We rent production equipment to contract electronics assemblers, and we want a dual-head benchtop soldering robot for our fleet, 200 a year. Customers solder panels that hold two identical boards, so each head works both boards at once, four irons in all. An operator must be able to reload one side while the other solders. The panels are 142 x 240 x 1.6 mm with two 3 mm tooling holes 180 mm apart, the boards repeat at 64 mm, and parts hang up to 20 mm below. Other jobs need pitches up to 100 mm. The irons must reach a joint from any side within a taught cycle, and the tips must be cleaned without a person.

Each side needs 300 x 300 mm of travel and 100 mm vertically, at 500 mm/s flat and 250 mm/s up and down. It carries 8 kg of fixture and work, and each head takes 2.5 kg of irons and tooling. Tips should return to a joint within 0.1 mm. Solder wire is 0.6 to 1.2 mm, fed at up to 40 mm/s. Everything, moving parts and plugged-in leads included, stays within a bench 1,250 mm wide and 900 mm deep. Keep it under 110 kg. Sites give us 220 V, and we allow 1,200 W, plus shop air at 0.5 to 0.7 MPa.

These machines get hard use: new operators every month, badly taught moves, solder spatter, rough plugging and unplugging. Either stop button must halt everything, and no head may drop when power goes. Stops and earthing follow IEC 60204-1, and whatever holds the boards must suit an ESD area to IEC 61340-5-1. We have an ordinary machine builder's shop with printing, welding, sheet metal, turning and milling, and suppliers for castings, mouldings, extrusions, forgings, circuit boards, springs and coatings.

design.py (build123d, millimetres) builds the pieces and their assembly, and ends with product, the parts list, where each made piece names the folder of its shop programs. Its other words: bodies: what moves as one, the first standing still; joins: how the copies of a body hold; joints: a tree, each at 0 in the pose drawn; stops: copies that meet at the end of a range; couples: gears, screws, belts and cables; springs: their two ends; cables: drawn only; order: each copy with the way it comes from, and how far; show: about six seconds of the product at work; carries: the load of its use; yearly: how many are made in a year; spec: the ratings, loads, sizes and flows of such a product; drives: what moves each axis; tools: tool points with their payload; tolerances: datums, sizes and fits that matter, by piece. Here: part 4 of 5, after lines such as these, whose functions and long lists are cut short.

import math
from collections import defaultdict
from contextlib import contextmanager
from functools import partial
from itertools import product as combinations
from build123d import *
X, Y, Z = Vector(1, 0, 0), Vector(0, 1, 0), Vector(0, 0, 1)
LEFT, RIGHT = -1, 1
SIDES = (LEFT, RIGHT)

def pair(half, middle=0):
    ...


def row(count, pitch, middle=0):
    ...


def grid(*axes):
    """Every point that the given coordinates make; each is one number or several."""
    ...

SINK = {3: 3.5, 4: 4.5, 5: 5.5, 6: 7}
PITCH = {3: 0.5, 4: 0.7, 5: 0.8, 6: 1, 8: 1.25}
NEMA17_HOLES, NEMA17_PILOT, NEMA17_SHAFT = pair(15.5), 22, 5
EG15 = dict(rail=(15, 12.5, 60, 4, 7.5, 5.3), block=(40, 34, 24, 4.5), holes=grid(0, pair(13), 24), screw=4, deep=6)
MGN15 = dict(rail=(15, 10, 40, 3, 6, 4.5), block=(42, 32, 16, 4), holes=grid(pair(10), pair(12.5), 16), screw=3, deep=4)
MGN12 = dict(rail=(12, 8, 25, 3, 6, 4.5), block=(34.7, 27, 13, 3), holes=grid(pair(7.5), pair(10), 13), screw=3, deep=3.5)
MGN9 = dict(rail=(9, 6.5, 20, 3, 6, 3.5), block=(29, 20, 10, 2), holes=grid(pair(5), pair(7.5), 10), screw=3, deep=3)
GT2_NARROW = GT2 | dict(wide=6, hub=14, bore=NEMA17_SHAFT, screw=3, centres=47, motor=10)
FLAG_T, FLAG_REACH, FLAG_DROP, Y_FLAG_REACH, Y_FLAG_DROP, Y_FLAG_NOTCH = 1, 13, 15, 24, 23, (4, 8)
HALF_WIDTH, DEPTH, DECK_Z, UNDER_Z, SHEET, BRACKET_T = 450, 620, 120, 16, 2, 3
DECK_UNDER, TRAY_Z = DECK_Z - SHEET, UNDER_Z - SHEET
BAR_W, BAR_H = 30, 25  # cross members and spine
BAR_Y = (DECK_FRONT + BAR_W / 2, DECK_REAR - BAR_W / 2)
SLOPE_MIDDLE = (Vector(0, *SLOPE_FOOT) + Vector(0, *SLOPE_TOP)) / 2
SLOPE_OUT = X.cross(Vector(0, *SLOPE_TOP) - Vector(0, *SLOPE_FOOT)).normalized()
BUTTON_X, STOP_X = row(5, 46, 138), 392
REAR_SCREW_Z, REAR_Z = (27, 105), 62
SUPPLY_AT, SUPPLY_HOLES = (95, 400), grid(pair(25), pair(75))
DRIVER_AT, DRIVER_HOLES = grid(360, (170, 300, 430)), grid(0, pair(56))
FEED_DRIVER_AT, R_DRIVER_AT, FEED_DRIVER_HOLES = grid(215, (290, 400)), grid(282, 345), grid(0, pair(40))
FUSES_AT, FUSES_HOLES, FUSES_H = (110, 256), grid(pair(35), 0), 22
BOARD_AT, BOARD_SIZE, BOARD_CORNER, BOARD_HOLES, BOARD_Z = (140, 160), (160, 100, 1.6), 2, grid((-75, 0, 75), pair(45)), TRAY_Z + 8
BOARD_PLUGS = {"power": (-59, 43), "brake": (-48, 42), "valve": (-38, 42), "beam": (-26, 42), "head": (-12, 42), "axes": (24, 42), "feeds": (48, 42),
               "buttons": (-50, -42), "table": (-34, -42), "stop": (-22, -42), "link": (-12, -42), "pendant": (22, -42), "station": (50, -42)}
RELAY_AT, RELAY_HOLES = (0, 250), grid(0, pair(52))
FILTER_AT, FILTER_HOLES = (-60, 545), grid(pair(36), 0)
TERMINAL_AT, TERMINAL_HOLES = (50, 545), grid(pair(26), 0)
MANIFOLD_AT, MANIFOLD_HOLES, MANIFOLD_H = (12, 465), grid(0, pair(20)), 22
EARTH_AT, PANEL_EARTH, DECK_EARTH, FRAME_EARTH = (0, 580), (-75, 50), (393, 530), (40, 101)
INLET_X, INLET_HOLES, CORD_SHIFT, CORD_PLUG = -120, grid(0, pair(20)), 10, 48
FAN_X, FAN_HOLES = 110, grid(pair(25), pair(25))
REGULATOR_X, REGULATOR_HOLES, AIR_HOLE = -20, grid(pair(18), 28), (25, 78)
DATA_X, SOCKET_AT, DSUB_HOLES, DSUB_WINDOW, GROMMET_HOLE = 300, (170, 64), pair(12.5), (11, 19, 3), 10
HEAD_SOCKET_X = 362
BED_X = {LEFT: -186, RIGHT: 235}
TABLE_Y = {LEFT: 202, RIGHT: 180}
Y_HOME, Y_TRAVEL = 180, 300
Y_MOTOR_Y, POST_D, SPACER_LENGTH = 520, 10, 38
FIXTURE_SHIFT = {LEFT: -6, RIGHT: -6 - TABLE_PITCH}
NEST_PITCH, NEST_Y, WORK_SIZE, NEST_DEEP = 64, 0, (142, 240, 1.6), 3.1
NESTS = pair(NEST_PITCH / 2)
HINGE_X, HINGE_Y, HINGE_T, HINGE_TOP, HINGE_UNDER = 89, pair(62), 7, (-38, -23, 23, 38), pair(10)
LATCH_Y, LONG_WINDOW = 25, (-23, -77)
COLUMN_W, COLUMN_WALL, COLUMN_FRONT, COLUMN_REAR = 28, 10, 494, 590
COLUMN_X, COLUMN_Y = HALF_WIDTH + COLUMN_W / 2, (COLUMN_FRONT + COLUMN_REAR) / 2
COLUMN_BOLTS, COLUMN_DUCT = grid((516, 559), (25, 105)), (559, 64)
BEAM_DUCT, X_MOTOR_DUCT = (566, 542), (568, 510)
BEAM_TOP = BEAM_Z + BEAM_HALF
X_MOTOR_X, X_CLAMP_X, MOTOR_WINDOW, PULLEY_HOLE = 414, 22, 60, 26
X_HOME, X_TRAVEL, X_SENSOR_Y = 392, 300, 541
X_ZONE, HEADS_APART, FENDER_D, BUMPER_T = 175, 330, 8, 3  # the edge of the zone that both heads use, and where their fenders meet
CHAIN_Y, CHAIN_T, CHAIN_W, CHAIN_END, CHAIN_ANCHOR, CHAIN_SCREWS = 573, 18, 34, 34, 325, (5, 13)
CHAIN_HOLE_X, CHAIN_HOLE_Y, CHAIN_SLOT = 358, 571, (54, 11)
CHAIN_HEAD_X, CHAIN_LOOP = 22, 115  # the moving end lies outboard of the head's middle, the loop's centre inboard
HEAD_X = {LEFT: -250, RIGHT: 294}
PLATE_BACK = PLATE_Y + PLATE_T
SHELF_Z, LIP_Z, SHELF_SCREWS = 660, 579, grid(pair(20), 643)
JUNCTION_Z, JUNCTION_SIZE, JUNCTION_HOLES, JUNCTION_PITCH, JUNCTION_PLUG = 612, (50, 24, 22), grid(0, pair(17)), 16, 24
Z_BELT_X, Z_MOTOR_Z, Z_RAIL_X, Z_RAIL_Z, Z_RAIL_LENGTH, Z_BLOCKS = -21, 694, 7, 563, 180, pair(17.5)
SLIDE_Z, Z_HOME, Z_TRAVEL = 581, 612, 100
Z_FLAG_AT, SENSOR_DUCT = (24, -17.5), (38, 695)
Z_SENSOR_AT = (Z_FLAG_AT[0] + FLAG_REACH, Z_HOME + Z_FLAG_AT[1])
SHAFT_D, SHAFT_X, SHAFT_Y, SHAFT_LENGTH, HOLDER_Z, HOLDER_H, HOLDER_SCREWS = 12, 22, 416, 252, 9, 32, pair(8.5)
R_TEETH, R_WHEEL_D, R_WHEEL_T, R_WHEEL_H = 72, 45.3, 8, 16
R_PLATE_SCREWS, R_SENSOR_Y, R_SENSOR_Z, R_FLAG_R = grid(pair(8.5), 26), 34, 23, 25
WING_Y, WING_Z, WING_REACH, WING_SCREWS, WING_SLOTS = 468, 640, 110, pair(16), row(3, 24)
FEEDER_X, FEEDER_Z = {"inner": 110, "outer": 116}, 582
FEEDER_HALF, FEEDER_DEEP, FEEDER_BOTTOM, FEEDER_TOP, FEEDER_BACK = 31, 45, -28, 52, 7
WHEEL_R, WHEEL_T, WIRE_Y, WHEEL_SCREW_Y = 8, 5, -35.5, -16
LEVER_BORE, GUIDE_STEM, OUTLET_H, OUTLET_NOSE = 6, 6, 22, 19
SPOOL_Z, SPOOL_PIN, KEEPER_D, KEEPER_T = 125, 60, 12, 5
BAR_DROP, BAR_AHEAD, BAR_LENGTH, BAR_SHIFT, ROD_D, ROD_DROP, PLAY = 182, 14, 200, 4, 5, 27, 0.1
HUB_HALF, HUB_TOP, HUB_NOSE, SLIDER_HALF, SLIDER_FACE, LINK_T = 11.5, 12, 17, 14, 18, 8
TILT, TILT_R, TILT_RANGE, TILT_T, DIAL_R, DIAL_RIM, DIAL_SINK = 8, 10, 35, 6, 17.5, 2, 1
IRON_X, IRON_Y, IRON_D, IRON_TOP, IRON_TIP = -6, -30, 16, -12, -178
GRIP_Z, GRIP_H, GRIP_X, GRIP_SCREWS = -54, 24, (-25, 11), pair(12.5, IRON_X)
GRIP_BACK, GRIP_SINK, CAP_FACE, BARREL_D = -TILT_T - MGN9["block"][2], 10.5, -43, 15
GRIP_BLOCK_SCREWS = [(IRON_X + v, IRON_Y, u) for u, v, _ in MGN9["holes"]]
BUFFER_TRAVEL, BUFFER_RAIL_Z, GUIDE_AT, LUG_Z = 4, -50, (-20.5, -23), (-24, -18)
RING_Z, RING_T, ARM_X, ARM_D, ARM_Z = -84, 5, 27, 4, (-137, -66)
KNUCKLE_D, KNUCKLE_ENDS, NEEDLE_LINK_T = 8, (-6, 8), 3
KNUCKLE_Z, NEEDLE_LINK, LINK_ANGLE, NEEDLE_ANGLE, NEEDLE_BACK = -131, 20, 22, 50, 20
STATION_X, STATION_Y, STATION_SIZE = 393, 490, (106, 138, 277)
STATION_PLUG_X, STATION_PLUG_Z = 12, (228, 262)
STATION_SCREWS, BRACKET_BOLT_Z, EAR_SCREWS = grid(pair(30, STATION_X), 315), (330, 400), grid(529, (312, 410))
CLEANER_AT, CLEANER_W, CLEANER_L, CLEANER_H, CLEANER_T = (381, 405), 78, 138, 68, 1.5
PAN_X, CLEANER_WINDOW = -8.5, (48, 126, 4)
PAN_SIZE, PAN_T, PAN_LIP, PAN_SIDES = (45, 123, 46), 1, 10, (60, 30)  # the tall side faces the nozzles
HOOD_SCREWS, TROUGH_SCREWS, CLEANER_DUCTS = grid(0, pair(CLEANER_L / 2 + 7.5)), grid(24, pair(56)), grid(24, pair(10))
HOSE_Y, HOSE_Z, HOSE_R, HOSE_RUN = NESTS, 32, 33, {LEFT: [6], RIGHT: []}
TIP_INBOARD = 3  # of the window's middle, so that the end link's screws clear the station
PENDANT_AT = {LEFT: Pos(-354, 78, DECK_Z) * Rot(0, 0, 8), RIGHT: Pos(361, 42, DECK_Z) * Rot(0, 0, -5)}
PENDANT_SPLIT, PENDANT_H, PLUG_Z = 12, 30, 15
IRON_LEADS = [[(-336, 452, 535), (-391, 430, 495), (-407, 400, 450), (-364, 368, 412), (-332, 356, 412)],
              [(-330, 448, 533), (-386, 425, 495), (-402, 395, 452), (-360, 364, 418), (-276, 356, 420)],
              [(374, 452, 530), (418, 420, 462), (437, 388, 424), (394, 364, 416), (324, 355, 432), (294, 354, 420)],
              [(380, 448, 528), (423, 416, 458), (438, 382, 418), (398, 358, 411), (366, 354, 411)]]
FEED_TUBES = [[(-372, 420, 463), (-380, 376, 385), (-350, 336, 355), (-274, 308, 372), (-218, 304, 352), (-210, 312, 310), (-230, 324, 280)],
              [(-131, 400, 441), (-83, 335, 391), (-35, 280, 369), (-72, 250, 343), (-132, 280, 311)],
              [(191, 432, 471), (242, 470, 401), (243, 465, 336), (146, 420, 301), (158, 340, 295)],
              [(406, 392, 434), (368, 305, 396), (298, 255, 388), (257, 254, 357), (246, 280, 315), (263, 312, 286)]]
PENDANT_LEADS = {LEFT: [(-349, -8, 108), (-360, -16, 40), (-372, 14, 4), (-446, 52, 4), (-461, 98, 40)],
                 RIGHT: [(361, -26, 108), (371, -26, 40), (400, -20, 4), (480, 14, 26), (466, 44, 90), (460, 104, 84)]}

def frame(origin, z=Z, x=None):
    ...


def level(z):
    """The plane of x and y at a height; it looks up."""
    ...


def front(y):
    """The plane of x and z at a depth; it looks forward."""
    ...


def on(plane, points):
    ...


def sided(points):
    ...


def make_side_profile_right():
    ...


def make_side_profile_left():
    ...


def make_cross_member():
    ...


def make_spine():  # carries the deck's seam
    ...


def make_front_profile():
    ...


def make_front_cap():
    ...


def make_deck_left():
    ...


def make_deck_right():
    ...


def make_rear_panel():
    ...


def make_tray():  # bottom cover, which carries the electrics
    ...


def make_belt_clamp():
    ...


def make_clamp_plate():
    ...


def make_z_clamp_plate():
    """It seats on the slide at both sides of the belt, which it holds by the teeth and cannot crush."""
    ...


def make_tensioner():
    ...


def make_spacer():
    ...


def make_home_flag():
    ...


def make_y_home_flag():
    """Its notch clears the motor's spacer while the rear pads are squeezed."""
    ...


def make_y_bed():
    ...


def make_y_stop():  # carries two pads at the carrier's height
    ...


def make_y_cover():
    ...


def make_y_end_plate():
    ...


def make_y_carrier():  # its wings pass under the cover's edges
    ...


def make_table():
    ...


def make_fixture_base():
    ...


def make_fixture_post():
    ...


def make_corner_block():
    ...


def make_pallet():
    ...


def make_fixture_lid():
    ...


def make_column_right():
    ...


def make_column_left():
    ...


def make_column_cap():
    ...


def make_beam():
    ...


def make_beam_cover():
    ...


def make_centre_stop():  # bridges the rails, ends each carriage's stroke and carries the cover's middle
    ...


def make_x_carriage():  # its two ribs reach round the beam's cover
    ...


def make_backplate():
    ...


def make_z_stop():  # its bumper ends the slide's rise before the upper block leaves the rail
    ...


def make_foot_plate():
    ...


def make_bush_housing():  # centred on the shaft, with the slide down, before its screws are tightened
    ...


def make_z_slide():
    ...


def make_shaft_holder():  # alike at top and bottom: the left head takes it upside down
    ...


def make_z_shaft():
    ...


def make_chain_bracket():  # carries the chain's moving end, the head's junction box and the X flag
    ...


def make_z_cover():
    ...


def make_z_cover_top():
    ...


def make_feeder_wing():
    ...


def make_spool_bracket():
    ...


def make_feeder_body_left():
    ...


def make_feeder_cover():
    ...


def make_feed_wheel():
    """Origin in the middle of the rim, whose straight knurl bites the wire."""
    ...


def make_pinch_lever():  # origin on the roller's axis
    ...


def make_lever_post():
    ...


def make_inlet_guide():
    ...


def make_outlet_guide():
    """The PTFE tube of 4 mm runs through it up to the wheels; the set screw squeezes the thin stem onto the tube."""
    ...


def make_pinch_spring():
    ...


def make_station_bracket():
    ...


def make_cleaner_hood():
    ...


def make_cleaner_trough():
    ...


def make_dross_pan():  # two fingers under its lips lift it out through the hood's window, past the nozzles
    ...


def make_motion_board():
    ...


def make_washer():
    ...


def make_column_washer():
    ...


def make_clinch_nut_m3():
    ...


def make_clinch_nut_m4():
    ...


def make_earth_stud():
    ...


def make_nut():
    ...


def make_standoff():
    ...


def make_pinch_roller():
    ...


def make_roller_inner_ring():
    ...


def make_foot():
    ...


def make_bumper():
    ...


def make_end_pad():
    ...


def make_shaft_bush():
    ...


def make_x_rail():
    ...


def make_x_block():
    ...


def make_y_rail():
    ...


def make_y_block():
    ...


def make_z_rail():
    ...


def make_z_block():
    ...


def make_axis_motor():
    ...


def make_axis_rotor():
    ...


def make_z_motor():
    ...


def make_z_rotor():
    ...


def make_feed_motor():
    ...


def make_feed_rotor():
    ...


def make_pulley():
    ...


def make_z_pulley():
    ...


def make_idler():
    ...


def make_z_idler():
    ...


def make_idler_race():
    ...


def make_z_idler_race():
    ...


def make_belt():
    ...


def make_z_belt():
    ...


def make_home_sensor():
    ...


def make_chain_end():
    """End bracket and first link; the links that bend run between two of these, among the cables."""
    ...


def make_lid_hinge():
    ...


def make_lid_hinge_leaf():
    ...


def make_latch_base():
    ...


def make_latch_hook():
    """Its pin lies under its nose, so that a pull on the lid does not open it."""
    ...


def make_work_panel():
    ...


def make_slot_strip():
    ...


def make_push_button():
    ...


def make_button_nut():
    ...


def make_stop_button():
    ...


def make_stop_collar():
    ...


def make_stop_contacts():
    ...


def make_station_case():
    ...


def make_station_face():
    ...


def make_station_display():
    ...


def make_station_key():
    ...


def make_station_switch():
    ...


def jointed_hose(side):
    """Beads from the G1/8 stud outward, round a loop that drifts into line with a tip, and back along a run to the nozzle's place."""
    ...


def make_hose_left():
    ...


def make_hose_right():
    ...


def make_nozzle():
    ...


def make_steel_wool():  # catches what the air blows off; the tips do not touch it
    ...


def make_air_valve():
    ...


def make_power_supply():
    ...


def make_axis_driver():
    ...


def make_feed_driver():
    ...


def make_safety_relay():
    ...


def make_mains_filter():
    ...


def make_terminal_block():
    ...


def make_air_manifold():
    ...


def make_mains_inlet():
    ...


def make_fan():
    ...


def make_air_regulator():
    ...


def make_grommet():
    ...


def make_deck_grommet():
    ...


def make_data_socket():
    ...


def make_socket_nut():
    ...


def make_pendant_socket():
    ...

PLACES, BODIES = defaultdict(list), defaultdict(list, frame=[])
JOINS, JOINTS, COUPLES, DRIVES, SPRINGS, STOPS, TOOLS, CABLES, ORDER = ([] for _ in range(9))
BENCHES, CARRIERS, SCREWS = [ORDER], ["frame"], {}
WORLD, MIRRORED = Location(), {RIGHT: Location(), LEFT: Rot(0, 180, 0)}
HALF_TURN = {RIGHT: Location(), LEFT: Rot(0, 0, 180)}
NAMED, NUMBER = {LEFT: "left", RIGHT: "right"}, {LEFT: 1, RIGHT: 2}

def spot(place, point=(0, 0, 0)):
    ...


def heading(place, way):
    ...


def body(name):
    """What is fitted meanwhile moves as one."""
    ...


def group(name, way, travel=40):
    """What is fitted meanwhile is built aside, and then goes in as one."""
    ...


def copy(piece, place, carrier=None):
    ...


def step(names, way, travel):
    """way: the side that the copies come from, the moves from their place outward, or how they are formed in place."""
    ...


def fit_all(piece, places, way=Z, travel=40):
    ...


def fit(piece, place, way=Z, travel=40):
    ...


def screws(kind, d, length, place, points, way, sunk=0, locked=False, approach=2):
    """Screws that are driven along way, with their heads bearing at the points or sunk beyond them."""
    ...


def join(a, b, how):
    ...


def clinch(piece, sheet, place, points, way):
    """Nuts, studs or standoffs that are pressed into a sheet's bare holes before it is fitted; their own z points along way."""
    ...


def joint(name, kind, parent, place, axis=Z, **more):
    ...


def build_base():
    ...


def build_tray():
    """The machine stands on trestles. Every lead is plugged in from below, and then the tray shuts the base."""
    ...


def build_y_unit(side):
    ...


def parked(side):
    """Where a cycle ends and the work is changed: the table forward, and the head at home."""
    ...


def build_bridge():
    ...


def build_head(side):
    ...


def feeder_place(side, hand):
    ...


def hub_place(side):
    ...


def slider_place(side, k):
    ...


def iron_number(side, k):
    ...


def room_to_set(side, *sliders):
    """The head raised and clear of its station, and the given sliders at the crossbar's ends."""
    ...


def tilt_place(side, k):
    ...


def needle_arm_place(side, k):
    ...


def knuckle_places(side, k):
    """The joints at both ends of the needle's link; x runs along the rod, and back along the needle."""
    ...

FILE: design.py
def build_iron(side, k):
    plate, (slider, tilt, buffer) = tilt_place(side, k), (f"{name} {iron_number(side, k)}" for name in ("slider", "tilt", "buffer"))
    grip, iron, up = plate * Pos(0, 0, GRIP_Z), plate * Pos(IRON_X, IRON_Y, 0), Vector(heading(plate, Z))
    seat, lug = plate * Pos(*GUIDE_AT, GRIP_Z + GRIP_H / 2), plate * Pos(*GUIDE_AT, LUG_Z[0])
    with group(buffer, -Y, 30), body(tilt):
        dial = fit("Tilt plate", plate)
        fit("Buffer rail", plate * frame((IRON_X, -TILT_T, BUFFER_RAIL_Z), -Y, Z), -Y)
        screws("Cap", 3, 8, plate, grid(IRON_X, -TILT_T - MGN9["rail"][1], pair(10, BUFFER_RAIL_Z)), Y, MGN9["rail"][5])
        with body(buffer):
            fit("Buffer block", plate * frame((IRON_X, -TILT_T, GRIP_Z), -Y, Z), -up)
            holder = fit("Iron holder", grip, -Y)
            screws("Cap", 3, 6, grip, GRIP_BLOCK_SCREWS, Y, GRIP_SINK)
        SPRINGS.append({"copy": fit("Buffer spring", seat, -Y, 10), "from": [CARRIERS[-1], spot(lug)], "to": [buffer, spot(seat)]})
        with body(buffer):
            guide = fit("Guide screw, thread lock", plate * Pos(*GUIDE_AT, LUG_Z[1]), up)
    with body(slider):
        locks = screws("Cap", 4, 12, slider_place(side, k), grid(row(3, TILT_R), -SLIDER_FACE - TILT_T, 0), Y, DIAL_SINK)
    with body(buffer):
        arm, (upper, lower, link) = needle_arm_place(side, k) * HALF_TURN[-side], knuckle_places(side, k)
        with group(f"iron of {buffer}", -Y, 30):
            handle, *_ = step([copy(piece, iron) for piece in ("Iron handle", "Heater barrel", "Iron tip")], Z, 0)
            # Ring, rod, link and needle are aimed by hand and locked by their screws; no joints
            fit("Needle ring", arm * Pos(0, 0, RING_Z), -up, 110)
            fit("Needle rod", arm * Pos(ARM_X, 0, ARM_Z[0]), -up)
            screws("Cap", 3, 6, arm, [(-BARREL_D / 2 - 6, 0, RING_Z + RING_T / 2)], X)
            screws("Cap", 3, 6, arm, [(ARM_X + ARM_D / 2 + 6, 0, RING_Z + RING_T / 2)], -X)
            with group(f"needle of {buffer}", -up, 12):
                fit("Needle link", link * Pos(0, 0, KNUCKLE_ENDS[1]))
                fit_all("Knuckle", [upper, lower], Y)
                screws("Cap", 3, 8, link, grid((0, NEEDLE_LINK), 0, KNUCKLE_ENDS[1] + NEEDLE_LINK_T), -Z)
            fit("Wire needle", lower * Rot(0, 90, 0), heading(lower, X), 45)
            screws("Cap", 3, 6, link, grid((0, NEEDLE_LINK), 0, -ARM_D / 2 - 6), Z)
        join(fit("Iron cap", grip, -Y), handle, "clamp")
        screws("Cap", 3, 16, grip, grid(GRIP_SCREWS, CAP_FACE, 0), Y, SINK[3])
    joint(tilt, "hinge", slider, plate, Y, range=list(pair(TILT_RANGE + 1, -side * TILT)), holds_by=[locks[0], dial],
          after=room_to_set(side, 0, 1) | {f"tilt {iron_number(side, 1 - k)}": SIDES[k] * 15})
    joint(buffer, "slide", tilt, grip, range=[0, BUFFER_TRAVEL])
    STOPS.extend([{"joint": buffer, "at": 0, "between": [guide, dial]}, {"joint": buffer, "at": BUFFER_TRAVEL, "between": [holder, dial]}])
    if k == 0:
        TOOLS.append({"on": f"Z shaft-{NUMBER[side]}", "at": spot(hub_place(side)), "payload_kg": 2.5})


def cleaner_place(side):
    return Pos(side * CLEANER_AT[0], CLEANER_AT[1], DECK_Z) * HALF_TURN[side]


def build_fittings(side):
    station, back = Pos(side * STATION_X, STATION_Y, DECK_Z), STATION_Y + STATION_SIZE[1]
    parts = [copy(piece, station) for piece in ("Station case", "Station face", "Station display")]
    parts += [copy("Station key", station * frame((x, 0, 177), -Y)) for x in row(3, 19)] + [copy("Station switch", station * Pos(30, 0, 100))]
    step(parts, Y, 150)
    fit_all("Spacer", [frame((side * COLUMN_X, COLUMN_REAR, z), Y) for z in BRACKET_BOLT_Z], Y)
    with group(f"{NAMED[side]} station bracket", Y, 40):
        bracket = fit("Station bracket", Pos(0, back + BRACKET_T / 2, 0) * HALF_TURN[side])
        clinch("Clinch nut M4", bracket, WORLD, [(side * x, back + BRACKET_T, z) for x, z in EAR_SCREWS], Y)
    screws("Cap", 4, 50, WORLD, grid(side * COLUMN_X, back + BRACKET_T, BRACKET_BOLT_Z), -Y)
    screws("Button", 4, 8, WORLD, [(side * x, back + BRACKET_T, z) for x, z in STATION_SCREWS], -Y)
    screws("Button", 4, 6, WORLD, [(side * x, back, z) for x, z in EAR_SCREWS], Y)
    cleaner = cleaner_place(side)
    trough = fit("Cleaner trough", cleaner)
    screws("Button", 3, 6, cleaner, on(level(CLEANER_T), TROUGH_SCREWS), -Z)
    for bush in fit_all("Deck grommet", [cleaner * Pos(x, y, CLEANER_T) for x, y in CLEANER_DUCTS], Z, 75):
        join(bush, f"Deck {NAMED[side]}-1", "snap")
    fit("Air valve", cleaner * Pos(CLEANER_W / 2 - CLEANER_T, 0, HOSE_Z), Z, 60)
    fit("Cleaner hood", cleaner, Z, 70)
    screws("Button", 3, 6, cleaner, on(level(CLEANER_T), HOOD_SCREWS), -Z)
    pan = fit("Dross pan", cleaner * Pos(PAN_X, 0, CLEANER_T), Z, 70)
    join(pan, trough, "rests")
    join(fit("Steel wool", cleaner * Pos(PAN_X, 0, CLEANER_T + PAN_T), Z, 70), pan, "rests")
    path, way = jointed_hose(side)  # its beads bend by hand and stay by friction; one solid
    for y in HOSE_Y:
        root = cleaner * Pos(CLEANER_W / 2, y, HOSE_Z)
        step([copy(f"Hose {NAMED[side]}", root), copy("Nozzle", root * frame(path[-1] + way * 5, way))], X * side, 11)


def lay_pendant(side):
    place = PENDANT_AT[side]
    parts = [copy(piece, place) for piece in ("Pendant base", "Pendant case", "Pendant keypad", "Pendant display")]
    step([*parts, copy("Pendant plug", place * Pos(0, 0, PLUG_Z))], Z, 10)
    join(parts[0], f"Deck {NAMED[side]}-1", "rests")


def plug_in():
    plug = fit("Cord plug", frame((INLET_X + CORD_SHIFT, DEPTH, REAR_Z), Y, -X), Y, 20)
    join(plug, "Mains inlet-1", "press")


build_base()
build_bridge()
for task in (build_y_unit, build_fittings, build_head, lay_pendant):
    for side in SIDES:
        task(side)
build_tray()
plug_in()


# Cables

CORD, PTFE, ORANGE, EARTH, AIR = "black rubber", "white plastic", "#e8802a plastic", "#6fae2a plastic", "#8fb8e8 plastic"
CHAIN_LOW, CHAIN_HIGH = BEAM_TOP + CHAIN_T / 2, SHELF_Z + CHAIN_T / 2
JUNCTION_LEAD_X, JUNCTION_LEAD_Y = JUNCTION_SIZE[0] / 2 + 5, 501
UNDER_CLAMP, OVER_DRIVERS = 72, 84  # heights of the runs to a column: the board's leads cross the way of the Y belt's clamp


def laid(carrier, corners, d):
    """Straight runs between the corners, which are rounded to a little over three diameters."""
    line = [Vector(c) for c in corners]
    ways = [(b - a).normalized() for a, b in zip(line, line[1:])]
    through = [(line[0], ways[0])]
    for corner, a, b in zip(line[1:], ways, ways[1:]):
        back = 3.2 * d * math.tan(math.radians(a.get_angle(b)) / 2)
        through += [(corner - a * back, a), (corner + b * back, b)]
    return [(carrier, *station) for station in [*through, (line[-1], ways[-1])]]


def draped(start, carriers, points, end):
    """A free loop from one held end, through the points, to the other."""
    line = [start[1], *map(Vector, points), end[1]]
    ways = [((b - a).normalized() + (c - b).normalized()).normalized() for a, b, c in zip(line, line[1:], line[2:])]
    return [*zip(carriers, line[1:], ways), end]


def cable(d, finish, through):
    CABLES.append({"d": d, "finish": finish, "through": [[carrier, spot(Pos(p)), spot(Pos(way))] for carrier, p, way in through]})


def lead(d, *corners, finish=CORD, carrier="frame"):
    cable(d, finish, laid(carrier, corners, d))


def over(point, z):
    return (point[0], point[1], z)


def jumper(d, a, b, z, finish=CORD):
    lead(d, a, over(a, z), over(b, z), b, finish=finish)


def wire_mains():
    inlet_y, filter_top, terminal_top = DEPTH - 28, UNDER_Z + 30, UNDER_Z + 18
    entry = (FILTER_AT[0] - 20, FILTER_AT[1], filter_top)
    lead(5, (INLET_X, inlet_y, 66), (INLET_X, FILTER_AT[1], 66), over(entry, 66), entry)
    jumper(5, (FILTER_AT[0] + 20, FILTER_AT[1], filter_top), (*TERMINAL_AT, terminal_top), 66)
    (x, z), star = PANEL_EARTH, over(EARTH_AT, TRAY_Z + 12)
    lead(2.5, (INLET_X + 12, inlet_y, 54), (INLET_X + 12, 578, 54), (x, 578, z), (x, DEPTH - 12, z), finish=EARTH)
    lead(2.5, (x, DEPTH - 12, z), (x, 590, z), over(star, z), star, finish=EARTH)
    x, z = FRAME_EARTH
    lead(2.5, star, over(star, 60), (x, 545, 70), (x, 545, z), (x, BAR_Y[1] - BAR_W / 2 - 2, z), finish=EARTH)
    for stud in sided([DECK_EARTH]):
        lead(2.5, star, over(star, 42), (0.8 * stud[0], EARTH_AT[1], 42), over(stud, 42), over(stud, DECK_Z - 12), finish=EARTH)
    lead(7, *((INLET_X + CORD_SHIFT, y, z) for y, z in ((DEPTH + 30, REAR_Z), (690, REAR_Z), (714, 3.5), (740, 3.5))))
    for side in SIDES:
        jumper(5, (TERMINAL_AT[0] + side * 15, TERMINAL_AT[1], terminal_top), supply_terminal(side, 30), 56)
    lead(3, (FAN_X, DEPTH - 16, REAR_Z), over(fuse(RIGHT, 2), REAR_Z), fuse(RIGHT, 2))
    jumper(3, board_plug(LEFT, "link"), board_plug(RIGHT, "link"), 44, "grey plastic")


def pipe_air():
    (x, z), y, top = AIR_HOLE, DEPTH + 24, UNDER_Z + MANIFOLD_H
    lead(8, (-65, 740, 4), (-65, y, 4), (-65, y, z), (REGULATOR_X - 12.5, y, z), finish=AIR)
    lead(6, (REGULATOR_X + 12.5, y, z), (x, y, z), (x, MANIFOLD_AT[1] + 8, z), (x, MANIFOLD_AT[1] + 8, top), finish=AIR)
    for side in SIDES:
        jumper(6, (MANIFOLD_AT[0] + side * 12, MANIFOLD_AT[1] - 8, top), valve_port(side, 1), 62, AIR)


def valve_port(side, k):
    """Under the cleaner's valve: its lead, and its air inlet."""
    x, y = CLEANER_DUCTS[k]
    return (side * (CLEANER_AT[0] + x), CLEANER_AT[1] + y, DECK_Z + HOSE_Z - 10)


def supply_terminal(side, x):
    return (side * (SUPPLY_AT[0] + x), SUPPLY_AT[1] + 100, UNDER_Z + 16)


def fuse(side, k):
    """The outlet of a fuse: drives, board, fan."""
    return (side * (FUSES_AT[0] + row(3, 18)[k]), FUSES_AT[1] - 12, UNDER_Z + FUSES_H)


def board_plug(side, name, shift=0):
    return (side * BOARD_AT[0] + BOARD_PLUGS[name][0] + shift, BOARD_AT[1] + BOARD_PLUGS[name][1], BOARD_Z + BOARD_SIZE[2])


def driver_terminal(side, k, u, v):
    """On the driver of Y, X, Z, one of the feeds, or R."""
    x, y = (DRIVER_AT + FEED_DRIVER_AT + R_DRIVER_AT)[k]
    return (side * (x + u), y + v, UNDER_Z + (34 if k < 3 else 21))


def wire_base(side):
    plug, driver = partial(board_plug, side), partial(driver_terminal, side)

    def relay(y, z):
        return [(side * 22.5, RELAY_AT[1] + y, z), (side * 45, RELAY_AT[1] + y, z)]

    def to_board(d, name, z, *corners, shift=0):
        lead(d, *corners, over(plug(name, shift), z), plug(name, shift))

    red, bed = "red plastic", BED_X[side]
    jumper(5, supply_terminal(side, -30), (side * FUSES_AT[0], FUSES_AT[1] + 12, UNDER_Z + FUSES_H), 72, red)
    jumper(4, fuse(side, 1), plug("power"), 58, red)
    lead(5, fuse(side, 0), over(fuse(side, 0), 74), *relay(-6, 74)[::-1], finish=red)
    for k, outlet in enumerate(grid(("axes", "feeds"), row(3, 6))):
        lead(4, *relay(15 - 6 * k, 66), over(driver(k, -20, 20), 66), driver(k, -20, 20), finish=red)
        jumper(3, plug(*outlet), driver(k, -20, -20), 62, "grey plastic")
    lead(5, driver(0, 20, 30), over(driver(0, 20, 30), 78), (side * 290, 465, 72), (bed, 465, 66), (bed, Y_MOTOR_Y - 28.2, 66))
    to_board(2.5, "table", 70, (bed - Y_FLAG_REACH - 13.5, Y_HOME, 116), (bed - 60, Y_HOME, 114), (bed - 60, Y_HOME, 70))
    for k, x in enumerate(BUTTON_X):
        to_board(2.5, "buttons", 62, *(SLOPE_MIDDLE + X * side * x - SLOPE_OUT * deep for deep in (32, 58)), shift=2.5 * (k - 2))
    lead(4, *(SLOPE_MIDDLE + X * side * STOP_X - SLOPE_OUT * deep for deep in (43, 62)), (side * 45, 90, 56), *relay(-35, 56)[::-1])
    to_board(2.5, "stop", 48, *relay(-25, 48))
    to_board(4, "pendant", SOCKET_AT[1], (side * (HALF_WIDTH - 8), *SOCKET_AT), (side * 395, *SOCKET_AT))
    to_board(4, "station", REAR_Z, (side * DATA_X, DEPTH - 12, REAR_Z), (side * DATA_X, 230, REAR_Z))
    lead(3, valve_port(side, 0), over(valve_port(side, 0), 58), *relay(40, 58)[::-1])
    to_board(3, "valve", 54, *relay(-15, 54))
    to_board(3, "brake", 44, *relay(-40, 44))
    lead(3, *relay(30, 70), over(driver(2, 25, 30), 70), driver(2, 25, 30))  # the brake's two cores, to the plug of the Z motor's cable
    riser, (y, z) = side * (COLUMN_X + 3), COLUMN_DUCT
    lead(5, driver(1, 8, 30), over(driver(1, 8, 30), 70), (side * 372, y - 6, z), (riser, y - 6, z), (riser, y - 6, 440), (riser, *X_MOTOR_DUCT),
         (side * (X_MOTOR_X + 28.2), *X_MOTOR_DUCT))
    for k, z in zip((3, 4, 5), row(3, 4, REAR_Z)):
        lead(4, driver(k, 12, 25), over(driver(k, 12, 25), z), (side * HEAD_SOCKET_X, 500, z), (side * HEAD_SOCKET_X, DEPTH - 12, z))


def through_chain(side, y, lift=0):
    """From the chain's fixed end, round its loop, to its moving end; lift is toward the inside of the loop."""
    head, out, low, high = f"{NAMED[side]} head", X * side, CHAIN_LOW + lift, CHAIN_HIGH - lift
    centre, radius = Vector(HEAD_X[side] - side * CHAIN_LOOP, y, (low + high) / 2), (high - low) / 2
    loop = [(head, centre + (-Z * radius).rotate(Axis.Y, side * a), (-out).rotate(Axis.Y, side * a)) for a in range(0, 181, 45)]
    return [("frame", Vector(side * (CHAIN_ANCHOR - CHAIN_END), y, low), -out), *loop, (head, Vector(HEAD_X[side] + side * (CHAIN_HEAD_X - CHAIN_END), y, high), out)]


def on_head(side, d, *corners):
    return laid(f"{NAMED[side]} head", [X * HEAD_X[side] + c for c in corners], d)


def chained(side, d, y, before, after, lift=0):
    """A cable's corners on the frame, its lane in the chain, and its corners on the head."""
    entry, leaving = (side * (CHAIN_ANCHOR - 8), y, CHAIN_LOW + lift), (side * (CHAIN_HEAD_X - 4), y, CHAIN_HIGH - lift)
    return laid("frame", [*before, entry], d) + through_chain(side, y, lift) + on_head(side, d, leaving, *after)


def up_column(side, start, across, lift, height=UNDER_CLAMP):
    """From a plug on the tray up the column and over the X motor to the slot in the beam's top."""
    riser, (y, z) = side * (COLUMN_X + 6), COLUMN_DUCT
    return [start, over(start, height), (side * 330, 480, height), (side * 385, y + 3, z + lift), (riser, y + 3, z + lift), (riser, y + 3, 440),
            (riser, CHAIN_HOLE_Y + across, 544 + lift), (side * 384, CHAIN_HOLE_Y + across, 544 + lift)]


def wire_chain(side):
    def to_junction(y, k):
        x, back = side * k * JUNCTION_PITCH, PLATE_BACK + BRACKET_T + JUNCTION_SIZE[2] + JUNCTION_PLUG
        return [(side * 52, y, CHAIN_HIGH), (side * 52, y, JUNCTION_Z), (x, y, JUNCTION_Z), (x, back, JUNCTION_Z)]

    for y in pair((CHAIN_W - CHAIN_T) / 2, CHAIN_Y):
        cable(CHAIN_T, "black plastic", through_chain(side, y))  # the two cheeks of the cable chain
    y, x = CHAIN_Y + 9, side * HEAD_SOCKET_X
    outside = [(x, DEPTH + 36, REAR_Z), (x, 705, REAR_Z), (x, 705, 440), (x, 660, CHAIN_LOW), (x, y, CHAIN_LOW)]
    cable(8.5, CORD, chained(side, 8.5, y, outside, to_junction(y, -1)))
    y, route = CHAIN_Y - 4.5, up_column(side, driver_terminal(side, 2, 25, 30), 0, -2, OVER_DRIVERS)
    cable(7, CORD, chained(side, 7, y, [*route[:2], *route[3:], (side * 336, y, CHAIN_LOW)], to_junction(y, 0)))
    y, route = CHAIN_Y - 11, up_column(side, board_plug(side, "head"), -3.5, 4)
    cable(4, CORD, chained(side, 4, y, [*route, (side * 352, CHAIN_HOLE_Y - 3, CHAIN_LOW), (side * 332, y, CHAIN_LOW)], to_junction(y, 1)))
    for x, across in ((X_HOME - 4, 0), (X_ZONE + 4, 3)):
        route, y = up_column(side, board_plug(side, "beam", across), across, 4 - across), X_SENSOR_Y + 6
        lead(2.5, *route, (side * 368, CHAIN_HOLE_Y + across, CHAIN_LOW), (side * 362, y, BEAM_TOP + 3), (side * x, y, BEAM_TOP + 2))


def wire_z_unit(side):
    """The leads from the junction box to the Z motor and the Z sensor, and the hanging loop that follows the slide."""
    slide, middle = f"{NAMED[side]} slide", X * HEAD_X[side]
    (x, z), wall, y = SENSOR_DUCT, JUNCTION_LEAD_X, JUNCTION_LEAD_Y
    cable(5, CORD, on_head(side, 5, *on(front(y), [(-wall, JUNCTION_Z + 8), (-47, JUNCTION_Z + 8), (-47, 645), (-38, Z_MOTOR_Z - 28.2)])))
    cable(2.5, CORD, on_head(side, 2.5, (wall, y, JUNCTION_Z), (x + 9, y, JUNCTION_Z), (x + 4, y, z), (x + 4, 464, z), (x + 7, 473, 660), (x + 7, 474, Z_SENSOR_AT[1] + 4)))
    top, motor = SLIDE_Z + HOLDER_Z + HOLDER_H / 2, side * (SHAFT_X - GT2_NARROW["centres"])
    leg, plane, bottom = side * 35, SHAFT_Y - 31, top - 70
    run = on_head(side, 5, (wall, y + 4, JUNCTION_Z + 8), (x + 9.5, y + 4, JUNCTION_Z + 8), (x + 9.5, y + 4, 645), (x - 2, y + 4, z), (x - 2, 440, z), (leg, plane, z), (leg, plane, 640))
    cable(5, CORD, run + [(slide, middle + (leg, plane, bottom + 30), -Z), (slide, middle + ((leg + motor) / 2, plane, bottom), X * -side),
                          (slide, middle + (motor, plane, top - 38), Z)])
    y, z = SHAFT_Y + R_SENSOR_Y - 2, top + R_SENSOR_Z + 8
    lead(2.5, *(middle + c for c in [(side * (SHAFT_X - 4), y, z), (0, y - 6, z), (motor, plane, z), (motor, plane, top - 28)]), carrier=slide)


def tie(one, other):
    """A cable tie round two leads, where they pass the given stations."""
    (carrier, a, way), (_, b, _) = one, other
    along = ((b - a) - way * (b - a).dot(way)).normalized()
    across = way.cross(along)
    corners = [(b, -across, along), (b, along, across), (b, across, -along), (a, across, -along), (a, -along, -across), (a, -across, along)]
    cable(1.5, PTFE, [(carrier, centre + out * 3.2, onward) for centre, out, onward in [*corners, corners[0]]])


def wire_head(side):
    head, slide, loops = f"{NAMED[side]} head", f"{NAMED[side]} slide", []
    station = Vector(side * STATION_X, STATION_Y + STATION_SIZE[1] + 14, DECK_Z)
    for k, hand in enumerate(SIDES):
        box, buffer, n = feeder_place(side, hand), f"buffer {iron_number(side, k)}", iron_number(side, k) - 1
        x = box.position.X - HEAD_X[side] - hand * WHEEL_R
        outlet = [(hand * u, JUNCTION_LEAD_Y, JUNCTION_Z - 8) for u in (JUNCTION_LEAD_X, 46)]
        cable(4, CORD, on_head(side, 4, *outlet, (hand * 66, 535, JUNCTION_Z - 8), (x, 535, FEEDER_Z + 12), (x, WING_Y + 40, FEEDER_Z + 12)))
        y, lift, gap, socket = CHAIN_Y + 2, 1 + hand * 2.6, side * 76 + hand * 3, station + (hand * STATION_PLUG_X, 0, STATION_PLUG_Z[1])
        rise = [socket, socket + Y * 22, (side * 385 + hand * 4, 650, 470), (side * 385, y + 42, CHAIN_LOW + lift + 2), (side * 350, y, CHAIN_LOW + lift)]
        fall = [(side * (64 - lift), y, CHAIN_HIGH - lift), (side * (64 - lift), y, 610), (gap, 535, 592), (gap, 490, 578)]
        run = chained(side, 5, y, rise, fall, lift)
        iron = tilt_place(side, k) * Pos(IRON_X, IRON_Y, IRON_TOP + 6)
        loops.append(draped(run[-1], [head] * 3 + [slide] + [buffer] * 2, IRON_LEADS[n], (buffer, iron.position, Vector(heading(iron, -Z)))))
        cable(5, CORD, run + loops[-1])
        needle = knuckle_places(side, k)[1] * Pos(NEEDLE_BACK, 0, 0)
        mouth = (head, box.position + (0, WIRE_Y, FEEDER_BOTTOM - OUTLET_H), -Z)
        cable(4, PTFE, [mouth, *draped(mouth, [head] + [slide] * 2 + [buffer] * 3, FEED_TUBES[n], (buffer, needle.position, Vector(heading(needle, -X))))])
        reel = SPOOL_Z - (30 if n == 3 else 4)
        lead(0.8, box.position + (0, WIRE_Y, reel), box.position + (0, WIRE_Y, FEEDER_BOTTOM - OUTLET_H), finish="zinc steel", carrier=head)
    for stations in list(zip(*loops))[:3]:
        tie(*stations)
    data, mains = (station + (way * side * STATION_PLUG_X, 0, STATION_PLUG_Z[0]) for way in SIDES)
    lead(5, data, data + Y * 25, (side * 315, 690, 290), (side * DATA_X, 690, REAR_Z), (side * DATA_X, DEPTH + 36, REAR_Z))
    lead(6, mains, mains + Y * 40, (side * 305, 676, 230), (side * 215, 676, 120), (side * 215, 676, 3), (side * 215, 740, 3))


def wire_pendant(side):
    place = PENDANT_AT[side] * Pos(0, -42, PLUG_Z)
    start, socket = ("frame", place.position, Vector(heading(place, -Y))), Vector(side * (HALF_WIDTH + 9), SOCKET_AT[0] - 4.5, SOCKET_AT[1])
    cable(6, ORANGE, [start, *draped(start, ["frame"] * 6, PENDANT_LEADS[side], ("frame", socket, Y))])


wire_mains()
pipe_air()
for side in SIDES:
    for task in (wire_base, wire_chain, wire_z_unit, wire_head, wire_pendant):
        task(side)


# What the pieces are

ALUMINIUM, EXTRUSION, STEEL, STAINLESS, LAMINATE = "aluminium 6061-T6", "aluminium 6063-T6", "steel DC01", "stainless steel 304", "phenolic laminate"
TURNING_STAINLESS = "stainless steel 303"
PALE, WHITE, GOLD, BLACK, SILVER = "#c3c7dc paint", "#d5d8ea paint", "#c8923c anodised", "#101216 plastic", "aluminium"
MADE = {
    (EXTRUSION, PALE): ["Side profile left", "Side profile right", "Front profile", "Column left", "Column right", "Beam", "Beam cover", "Y bed", "Y cover"],
    (ALUMINIUM, SILVER): ["Cross member", "Spine", "Belt clamp", "Spacer", "Y carrier", "Table", "Fixture post", "Centre stop", "X carriage", "Backplate",
                          "Y stop", "Bush housing", "Foot plate", "Z slide", "Shaft holder", "Feeder body left", "Feeder body right", "Pinch lever", "Spool keeper",
                          "Z motor mount", "Z clamp plate", "Z stop", "Bearing plate", "Bearing post"],
    (ALUMINIUM, GOLD): ["Hub", "End link", "Slider", "Tilt plate", "Iron holder", "Iron cap"],
    (STEEL, PALE): ["Deck left", "Deck right", "Rear panel"],
    ("structural steel S355", PALE): ["Feeder wing", "Station bracket"],
    (STEEL, WHITE): ["Z cover", "Z cover top"],
    (STEEL, "black paint"): ["Cleaner hood", "Cleaner trough"],
    (STEEL, "blackened steel"): ["Dross pan"],
    (STEEL, "zinc steel"): ["Home flag", "Y home flag", "R flag", "R plate left", "R plate right"],
    ("galvanised steel DX51D", "zinc steel"): ["Tray"],
    ("mild steel S235", "zinc steel"): ["Tensioner", "Clamp plate", "Chain bracket"],
    (STAINLESS, "stainless steel"): ["Front cap", "Y end plate", "Column cap", "Spool bracket", "Feeder cover", "Needle ring", "Needle link"],
    (TURNING_STAINLESS, "stainless steel"): ["Z shaft", "Crossbar", "Steady rod", "Needle rod", "Knuckle", "Spool pin", "Lever post", "Fender",
                                             "Bearing spacer", "Wheel spacer"],
    ("steel C45", "steel"): ["Feed wheel"],
    (LAMINATE, BLACK): ["Fixture base", "Corner block", "Pallet", "Fixture lid"],
    ("acetal (POM)", "white plastic"): ["Inlet guide", "Outlet guide"],
    ("spring steel", "steel"): ["Buffer spring", "Pinch spring"],
    ("FR4", "green plastic"): ["Motion board"],
}


def thread(d, points, way, length, male=False, pitch=None):
    return [{"male": male, "d": d, "pitch": pitch or PITCH[d], "from": list(Vector(p)), "to": list(Vector(p) + way * length)} for p in points]


def bought(name, finish, material, grams=None, threads=None):
    return {"bought": name, "finish": finish, "material": material, **({"grams": grams} if grams else {}), **({"threads": threads} if threads else {})}


def guide_parts(prefix, name, guide):
    return {f"{prefix} rail": bought(name, "steel", "steel"),
            f"{prefix} block": bought(name, "steel", "steel", threads=thread(guide["screw"], guide["holes"], -Z, guide["deep"]))}


AXIS_MOTOR, Z_MOTOR = "stepper motor NEMA 23, 57 x 56, 1.2 N m, 2.8 A, shaft 37 long", "stepper motor NEMA 23, 57 x 41, 0.7 N m, 2 A, with power-off brake 0.8 N m, 24 V 4 W"
FEED_MOTOR, IRON = "stepper motor NEMA 17, 42 x 40, 0.4 N m, 1.5 A", "soldering iron 48 V 200 W with thermocouple"
IDLER, Z_IDLER = "idler pulley HTD 3M, 20 teeth, with two sealed ball bearings", "idler pulley GT2, 20 teeth, with two sealed ball bearings"
STATION, PENDANT = "soldering station 220 V, 2 x 200 W, with fuse and cut-out", "teach pendant with display and D-sub 9 lead"
STOP, HOSE, SOLDER = "emergency stop button 22 mm, mushroom 40", "jointed air hose 1/4 inch, G1/8, with round nozzle", "solder wire 0.8 on its spool"
HINGE, LATCH = "flat hinge 86 long with tapped leaves", "fixture latch 30 wide, with torsion spring"
NEMA17_THREADS = thread(3, grid(NEMA17_HOLES, NEMA17_HOLES, 0), -Z, 5)
BOUGHT = {
    **guide_parts("X", "profile rail guide EG15 with EGH15SA blocks", EG15),
    **guide_parts("Y", "profile rail guide MGN15 with MGN15C blocks", MGN15),
    **guide_parts("Z", "profile rail guide MGN12 with MGN12C blocks", MGN12),
    **guide_parts("Buffer", "profile rail guide MGN9 with MGN9C block", MGN9),
    "Axis motor": bought(AXIS_MOTOR, "black paint", "steel", 520),
    "Axis rotor": bought(AXIS_MOTOR, "steel", "steel", 210),
    "Z motor": bought(Z_MOTOR, "black paint", "steel", 610),
    "Z rotor": bought(Z_MOTOR, "steel", "steel", 140),
    "R motor": bought(FEED_MOTOR, "black paint", "steel", 220, NEMA17_THREADS),
    "R rotor": bought(FEED_MOTOR, "steel", "steel", 60),
    "Feed motor": bought(FEED_MOTOR, "black paint", "steel", 220, NEMA17_THREADS),
    "Feed rotor": bought(FEED_MOTOR, "steel", "steel", 60),
    "Pulley": bought("timing pulley HTD 3M, 20 teeth, bore 8", SILVER, "aluminium", threads=thread(4, [(9, 0, 12.5)], -X, 5)),
    "Z pulley": bought("timing pulley GT2, 20 teeth, bore 8", SILVER, "aluminium", threads=thread(4, [(8, 0, 10)], -X, 4)),
    "R pulley": bought("timing pulley GT2, 20 teeth, bore 5", SILVER, "aluminium", threads=thread(3, [(7, 0, 8)], -X, 4.5)),
    "R wheel": bought("timing pulley GT2, 72 teeth, bore 10", SILVER, "aluminium", threads=thread(4, [(0, -10, R_WHEEL_H - 4)], Y, 5)),
    "R belt": bought("toothed belt GT2 192, 6 wide", "black rubber", "rubber"),
    **dict.fromkeys(("Shaft bearing", "Shaft inner ring"), bought("flanged ball bearing F6800ZZ, 10 x 19 x 5", "steel", "steel")),
    "Idler": bought(IDLER, SILVER, "aluminium"),
    "Idler race": bought(IDLER, "steel", "steel"),
    "Z idler": bought(Z_IDLER, SILVER, "aluminium"),
    "Z idler race": bought(Z_IDLER, "steel", "steel"),
    "Belt": bought("toothed belt HTD 804-3M, 3 mm pitch, 15 wide, steel cords", "black rubber", "rubber"),
    "Z belt": bought("toothed belt GT2 420, 10 wide", "black rubber", "rubber"),
    "Home sensor": bought("slotted photoelectric home switch 24 V, NPN", "black plastic", "PBT"),
    "Chain end": bought("cable chain 14 x 28 R52, end link with bracket", "black plastic", "PA6"),
    "Bumper": {"bought": "FOOT 10x3"},
    "Fender bumper": {"bought": "FOOT 8x3"},
    "End pad": bought("self-adhesive polyurethane buffer pad 16 x 8 x 6, 70 Shore A", "black rubber", "rubber"),
    "Lid pad": bought("self-adhesive silicone foam pad 8 x 24 x 2", "black rubber", "foam"),
    "Junction box": bought("plug-in junction box with keyed sockets and their plugs, 3 A a contact", "black plastic", "PA6", 70),
    "Fuse block": bought("fuse block 32 V, three ways, blade fuses 10 A, 2 A and 1 A", "black plastic", "PA6", 60),
    "Foot": bought("rubber machine foot 30 x 16 with M8 stud", "black rubber", "rubber", 20, thread(8, [(0, 0, UNDER_Z)], Z, 15, True)),
    "Shaft bush": bought("flanged sintered bronze bush 12 x 16 x 12", "bronze", "bronze"),
    "Shaft collar": bought("shaft collar 12 x 18 x 8", "stainless steel", "steel", threads=thread(3, [(0, 9, 4)], -Y, 3)),
    "Pulley bearing": bought("ball bearing 688ZZ, 8 x 16 x 5", "steel", "steel"),
    "Pinch roller": {"bought": "BEARING 625"},
    "Roller inner ring": {"bought": "BEARING 625"},
    "Thumb screw": bought("knurled thumb screw M5 with dog point", "stainless steel", "steel", threads=thread(5, [(0, 0, 21)], -Z, 21, True)),
    "Guide screw, thread lock": {"bought": "ISO4762 M3x30", "finish": "stainless steel"},
    "Washer": {"bought": "ISO7089 M3"},
    "Column washer": {"bought": "ISO7089 M8"},
    "Nut": {"bought": "ISO4032 M4"},
    "Clinch nut M3": {"bought": "CLINCH M3"},
    "Clinch nut M4": {"bought": "CLINCH M4"},
    "Earth stud": {"bought": "STUD M4x12"},
    "Standoff": {"bought": "STANDOFF M3x8"},
    "Iron handle": bought(IRON, "black plastic", "aluminium"),
    "Heater barrel": bought(IRON, "stainless steel", "steel", 40),
    "Iron tip": bought(IRON, "blackened steel", "copper"),
    "Wire needle": bought("solder wire guide needle 4 x 60, bore 1.4, with tube ferrule", "stainless steel", "steel"),
    "Spool": bought(SOLDER, "#c9b92a plastic", "PS"),
    "Solder coil": bought(SOLDER, "zinc steel", "tin", 500),
    "Lid hinge": bought(HINGE, "blackened steel", "steel", threads=thread(3, grid(0, HINGE_UNDER, 0), Z, 3)),
    "Lid hinge leaf": bought(HINGE, "blackened steel", "steel", threads=thread(3, grid(0, HINGE_TOP, HINGE_T), -Z, 3)),
    "Latch base": bought(LATCH, "stainless steel", "steel"),
    "Latch hook": bought(LATCH, "stainless steel", "steel"),
    "Work panel": {**bought("panel of two boards to be soldered", "white plastic", "FR4"), "prop": True},
    "Slot strip": bought("slot cover strip 8", "#1f7fe0 plastic", "PVC"),
    "Push button": bought("stainless push button 19 mm, 24 V", "chrome", "steel", 25, thread(19, [(0, 0, 0)], -Z, 20, True, 1)),
    "Button nut": bought("panel nut M19 x 1", "steel", "brass", threads=thread(19, [(0, 0, 0)], -Z, 3, pitch=1)),
    "Stop button": bought(STOP, "#d01f3c plastic", "PA6"),
    "Stop collar": bought(STOP, "#e8a020 plastic", "PA6", threads=thread(22, [(0, 0, 0)], -Z, 14, True, 1)),
    "Stop contacts": bought("stop switch block, 2 NC contacts, with ring nut", "black plastic", "PA6", threads=thread(22, [(0, 0, 0)], -Z, 13, pitch=1)),
    "Pendant base": bought(PENDANT, "#e0662a plastic", "ABS", 120),
    "Pendant case": bought(PENDANT, "#1c1f26 plastic", "ABS", 230),
    "Pendant keypad": bought(PENDANT, "#cfdcf5 plastic", "ABS"),
    "Pendant display": bought(PENDANT, "#3d4348 plastic", "glass"),
    "Pendant plug": bought(PENDANT, "#e8731e plastic", "PVC"),
    "Station case": bought(STATION, WHITE, "steel", 3200, thread(4, [(x - STATION_X, STATION_SIZE[1], z - DECK_Z) for x, z in STATION_SCREWS], -Y, 8)),
    "Station face": bought(STATION, "black paint", "aluminium"),
    "Station display": bought(STATION, "#2c4644 plastic", "glass"),
    "Station key": bought(STATION, "#d8c42c plastic", "ABS"),
    "Station switch": bought(STATION, "#a01828 plastic", "PC"),
    "Hose left": bought(HOSE, "#1a1fa0 plastic", "POM", threads=thread(9.7, [(0, 0, 0)], -X, 9, True, 0.907)),
    "Hose right": bought(HOSE, "#1a1fa0 plastic", "POM", threads=thread(9.7, [(0, 0, 0)], -X, 9, True, 0.907)),
    "Nozzle": bought(HOSE, "#ee6a38 plastic", "POM"),
    "Air valve": bought("solenoid valve 2/2, 24 V 3 W, on a block with two G1/8 outlets", SILVER, "aluminium",
                        threads=thread(9.7, grid(0, HOSE_Y, 0), -X, 10, pitch=0.907)),
    "Air manifold": bought("air manifold with three push-in ports for 6 mm tube", SILVER, "aluminium", 60),
    "Steel wool": bought("steel wool pad", "steel", "steel", 15),
    "Air regulator": bought("filter regulator 0.05 to 0.7 MPa with bracket", "dark grey plastic", "aluminium", 130),
    "Power supply": bought("enclosed power supply 220 V to 24 V 14.6 A, 350 W", SILVER, "aluminium", 760, thread(4, on(level(0), SUPPLY_HOLES), Z, 5)),
    "Axis driver": bought("stepper driver DM542, 20 to 50 V, 4.2 A", "black paint", "aluminium", 280),
    **dict.fromkeys(("Feed driver", "R driver"), bought("stepper driver DM320, 10 to 30 V, 2.2 A", "black paint", "aluminium", 100)),
    "Safety relay": bought("safety relay with contactor, 24 V, two channels, 2 x 20 A and six auxiliary contacts", "yellow plastic", "PA6", 380),
    "Mains filter": bought("mains filter 250 V 10 A", "zinc steel", "steel", 140),
    "Terminal block": bought("covered terminal block, 3 poles, 250 V 15 A", "black plastic", "PA6", 35),
    "Mains inlet": bought("IEC C14 mains inlet with switch and 6.3 A fuse", "black plastic", "PA6", 35),
    "Cord plug": bought("IEC C13 plug of the mains cord, moulded on with its strain relief", "black plastic", "PVC"),
    "Fan": bought("fan 60 x 15, 24 V 2 W", "black plastic", "PBT", 35),
    "Grommet": bought("rubber grommet for a 10 mm hole, bore 6", "black rubber", "rubber"),
    "Deck grommet": bought("rubber grommet for a 10 mm hole in 3.5 of sheet, bore 6", "black rubber", "rubber"),

    "Data socket": bought("circular connector GX16, 4 pins, socket with plug", "chrome", "zinc", 25, thread(16, [(0, 0, 0)], -Z, 12, True, 1)),
    "Head socket": bought("circular connector M16, 12 pins, 3 A, socket with plug", "chrome", "zinc", 30, thread(16, [(0, 0, 0)], -Z, 12, True, 1)),
    "Socket nut": bought("panel nut M16 x 1", "steel", "brass", threads=thread(16, [(0, 0, 0)], -Z, 3, pitch=1)),
    "Pendant socket": bought("D-sub 9 panel socket with plug", "#e8731e plastic", "PVC"),
}


def tip_at(side):
    return spot(tilt_place(side, 0), (IRON_X, IRON_Y, IRON_TIP))


def solder_pose(y, lift):
    """All tips in line with the fixtures' long windows, lift above the work; below it, the buffers give."""
    pose, work = {f"buffer {n}": max(-lift, 0) for n in range(1, 5)}, PLACES["Work panel"][0].position.Z + WORK_SIZE[2]
    for side in SIDES:
        tip, n = tip_at(side), NUMBER[side]
        window = BED_X[side] + FIXTURE_SHIFT[side] + NESTS[0] + LONG_WINDOW[0] + side  # the needle takes the window's other half
        pose |= {f"X{n}": round(window - tip[0]), f"Y{n}": round(tip[1] - TABLE_Y[side] - y), f"Z{n}": round(work + lift - tip[2], 2)}
    return pose


def turning_pose(angle):
    """Both heads raised and far enough inboard for the crossbars to swing past the stations."""
    pose = {}
    for side in SIDES:
        n = NUMBER[side]
        pose |= parked(side) | {f"X{n}": side * 225 - HEAD_X[side], f"Z{n}": 25, f"{NAMED[side]} swivel": side * angle}
    return pose


def cleaning_pose(lift):
    """Each pair of irons turned into line with its cleaner's window, a tip before each nozzle, lift above the hood."""
    pose, x = turning_pose(90), CLEANER_AT[0] + PAN_X - TIP_INBOARD - SHAFT_X - (BAR_AHEAD + SLIDER_FACE - IRON_Y)
    for side in SIDES:
        pose |= {f"X{NUMBER[side]}": side * x - HEAD_X[side], f"Z{NUMBER[side]}": round(DECK_Z + CLEANER_H + lift - tip_at(side)[2])}
    return pose


def copies(piece, shape):
    return [place * shape for place in PLACES[piece]]


if __name__ == "__main__":
    assembly = Compound(children=[
        *copies("Spine", make_spine()),  # Spine
        *copies("Cross member", make_cross_member()),  # Cross member
        *copies("Side profile left", make_side_profile_left()),  # Side profile left
        *copies("Slot strip", make_slot_strip()),  # Slot strip
        *copies("Pendant socket", make_pendant_socket()),  # Pendant socket
        *copies("Side profile right", make_side_profile_right()),  # Side profile right
        *copies("Front profile", make_front_profile()),  # Front profile
        *copies("Push button", make_push_button()),  # Push button
        *copies("Button nut", make_button_nut()),  # Button nut
        *copies("Stop collar", make_stop_collar()),  # Stop collar
        *copies("Stop button", make_stop_button()),  # Stop button
        *copies("Stop contacts", make_stop_contacts()),  # Stop contacts
        *copies("Front cap", make_front_cap()),  # Front cap
        *copies("Rear panel", make_rear_panel()),  # Rear panel
        *copies("Clinch nut M3", make_clinch_nut_m3()),  # Clinch nut M3
        *copies("Clinch nut M4", make_clinch_nut_m4()),  # Clinch nut M4
        *copies("Earth stud", make_earth_stud()),  # Earth stud
        *copies("Nut", make_nut()),  # Nut
        *copies("Grommet", make_grommet()),  # Grommet
        *copies("Mains inlet", make_mains_inlet()),  # Mains inlet
        *copies("Air regulator", make_air_regulator()),  # Air regulator
        *copies("Fan", make_fan()),  # Fan
        *copies("Data socket", make_data_socket()),  # Data socket
        *copies("Socket nut", make_socket_nut()),  # Socket nut
        *copies("Column left", make_column_left()),  # Column left
        *copies("Column washer", make_column_washer()),  # Column washer
        *copies("Column right", make_column_right()),  # Column right
        *copies("Tray", make_tray()),  # Tray
        *copies("Standoff", make_standoff()),  # Standoff
        *copies("Motion board", make_motion_board()),  # Motion board
        *copies("Power supply", make_power_supply()),  # Power supply
        *copies("Axis driver", make_axis_driver()),  # Axis driver
        *copies("Feed driver", make_feed_driver()),  # Feed driver
        *copies("Safety relay", make_safety_relay()),  # Safety relay
        *copies("Mains filter", make_mains_filter()),  # Mains filter
        *copies("Terminal block", make_terminal_block()),  # Terminal block
        *copies("Air manifold", make_air_manifold()),  # Air manifold
        *copies("Foot", make_foot()),  # Foot
        *copies("Y bed", make_y_bed()),  # Y bed
        *copies("Y rail", make_y_rail()),  # Y rail
        *copies("Y block", make_y_block()),  # Y block
        *copies("Y carrier", make_y_carrier()),  # Y carrier
        *copies("Belt clamp", make_belt_clamp()),  # Belt clamp
        *copies("Y stop", make_y_stop()),  # Y stop
        *copies("Bumper", make_bumper()),  # Bumper
        *copies("End pad", make_end_pad()),  # End pad
        *copies("Deck left", make_deck_left()),  # Deck left
        *copies("Tensioner", make_tensioner()),  # Tensioner
        *copies("Idler", make_idler()),  # Idler
        *copies("Idler race", make_idler_race()),  # Idler race
        *copies("Home sensor", make_home_sensor()),  # Home sensor
        *copies("Spacer", make_spacer()),  # Spacer
        *copies("Axis motor", make_axis_motor()),  # Axis motor
        *copies("Axis rotor", make_axis_rotor()),  # Axis rotor
        *copies("Pulley", make_pulley()),  # Pulley
        *copies("Belt", make_belt()),  # Belt
        *copies("Clamp plate", make_clamp_plate()),  # Clamp plate
        *copies("Y home flag", make_y_home_flag()),  # Y home flag
        *copies("Y end plate", make_y_end_plate()),  # Y end plate
        *copies("Y cover", make_y_cover()),  # Y cover
        *copies("Table", make_table()),  # Table
        *copies("Fixture base", make_fixture_base()),  # Fixture base
        *copies("Fixture post", make_fixture_post()),  # Fixture post
        *copies("Corner block", make_corner_block()),  # Corner block
        *copies("Pallet", make_pallet()),  # Pallet
        *copies("Lid hinge", make_lid_hinge()),  # Lid hinge
        *copies("Lid hinge leaf", make_lid_hinge_leaf()),  # Lid hinge leaf
        *copies("Work panel", make_work_panel()),  # Work panel
        *copies("Fixture lid", make_fixture_lid()),  # Fixture lid
        *copies("Latch base", make_latch_base()),  # Latch base
        *copies("Latch hook", make_latch_hook()),  # Latch hook
        *copies("Deck right", make_deck_right()),  # Deck right
        *copies("Station case", make_station_case()),  # Station case
        *copies("Station face", make_station_face()),  # Station face
        *copies("Station display", make_station_display()),  # Station display
        *copies("Station key", make_station_key()),  # Station key
        *copies("Station switch", make_station_switch()),  # Station switch
        *copies("Station bracket", make_station_bracket()),  # Station bracket
        *copies("Cleaner trough", make_cleaner_trough()),  # Cleaner trough
        *copies("Deck grommet", make_deck_grommet()),  # Deck grommet
        *copies("Air valve", make_air_valve()),  # Air valve
        *copies("Dross pan", make_dross_pan()),  # Dross pan
        *copies("Steel wool", make_steel_wool()),  # Steel wool
        *copies("Cleaner hood", make_cleaner_hood()),  # Cleaner hood
        *copies("Hose left", make_hose_left()),  # Hose left
        *copies("Nozzle", make_nozzle()),  # Nozzle
        *copies("Hose right", make_hose_right()),  # Hose right
        *copies("Beam", make_beam()),  # Beam
        *copies("X rail", make_x_rail()),  # X rail
        *copies("X block", make_x_block()),  # X block
        *copies("X carriage", make_x_carriage()),  # X carriage
        *copies("Chain end", make_chain_end()),  # Chain end
        *copies("Centre stop", make_centre_stop()),  # Centre stop
        *copies("Column cap", make_column_cap()),  # Column cap
        *copies("Beam cover", make_beam_cover()),  # Beam cover
        *copies("Backplate", make_backplate()),  # Backplate
        *copies("Z rail", make_z_rail()),  # Z rail
        *copies("Z block", make_z_block()),  # Z block
        *copies("Z stop", make_z_stop()),  # Z stop
        *copies("Z idler", make_z_idler()),  # Z idler
        *copies("Z idler race", make_z_idler_race()),  # Z idler race
        *copies("Z motor", make_z_motor()),  # Z motor
        *copies("Z rotor", make_z_rotor()),  # Z rotor
        *copies("Z pulley", make_z_pulley()),  # Z pulley
        *copies("Z belt", make_z_belt()),  # Z belt
        *copies("Z slide", make_z_slide()),  # Z slide
        *copies("Z clamp plate", make_z_clamp_plate()),  # Z clamp plate
        *copies("Home flag", make_home_flag()),  # Home flag
        *copies("Shaft holder", make_shaft_holder()),  # Shaft holder
        *copies("Foot plate", make_foot_plate()),  # Foot plate
        *copies("Bush housing", make_bush_housing()),  # Bush housing
        *copies("Shaft bush", make_shaft_bush()),  # Shaft bush
        *copies("Z shaft", make_z_shaft()),  # Z shaft
        *copies("Chain bracket", make_chain_bracket()),  # Chain bracket
        *copies("Z cover", make_z_cover()),  # Z cover
        *copies("Z cover top", make_z_cover_top()),  # Z cover top
        *copies("Feeder wing", make_feeder_wing()),  # Feeder wing
        *copies("Spool bracket", make_spool_bracket()),  # Spool bracket
        *copies("Feed motor", make_feed_motor()),  # Feed motor
        *copies("Feed rotor", make_feed_rotor()),  # Feed rotor
        *copies("Feeder body left", make_feeder_body_left()),  # Feeder body left
        *copies("Feed wheel", make_feed_wheel()),  # Feed wheel
        *copies("Lever post", make_lever_post()),  # Lever post
        *copies("Pinch lever", make_pinch_lever()),  # Pinch lever
        *copies("Pinch roller", make_pinch_roller()),  # Pinch roller
        *copies("Roller inner ring", make_roller_inner_ring()),  # Roller inner ring
        *copies("Washer", make_washer()),  # Washer
        *copies("Pinch spring", make_pinch_spring()),  # Pinch spring
        *copies("Inlet guide", make_inlet_guide()),  # Inlet guide
        *copies("Outlet guide", make_outlet_guide()),  # Outlet guide
        *copies("Feeder cover", make_feeder_cover()),  # Feeder cover
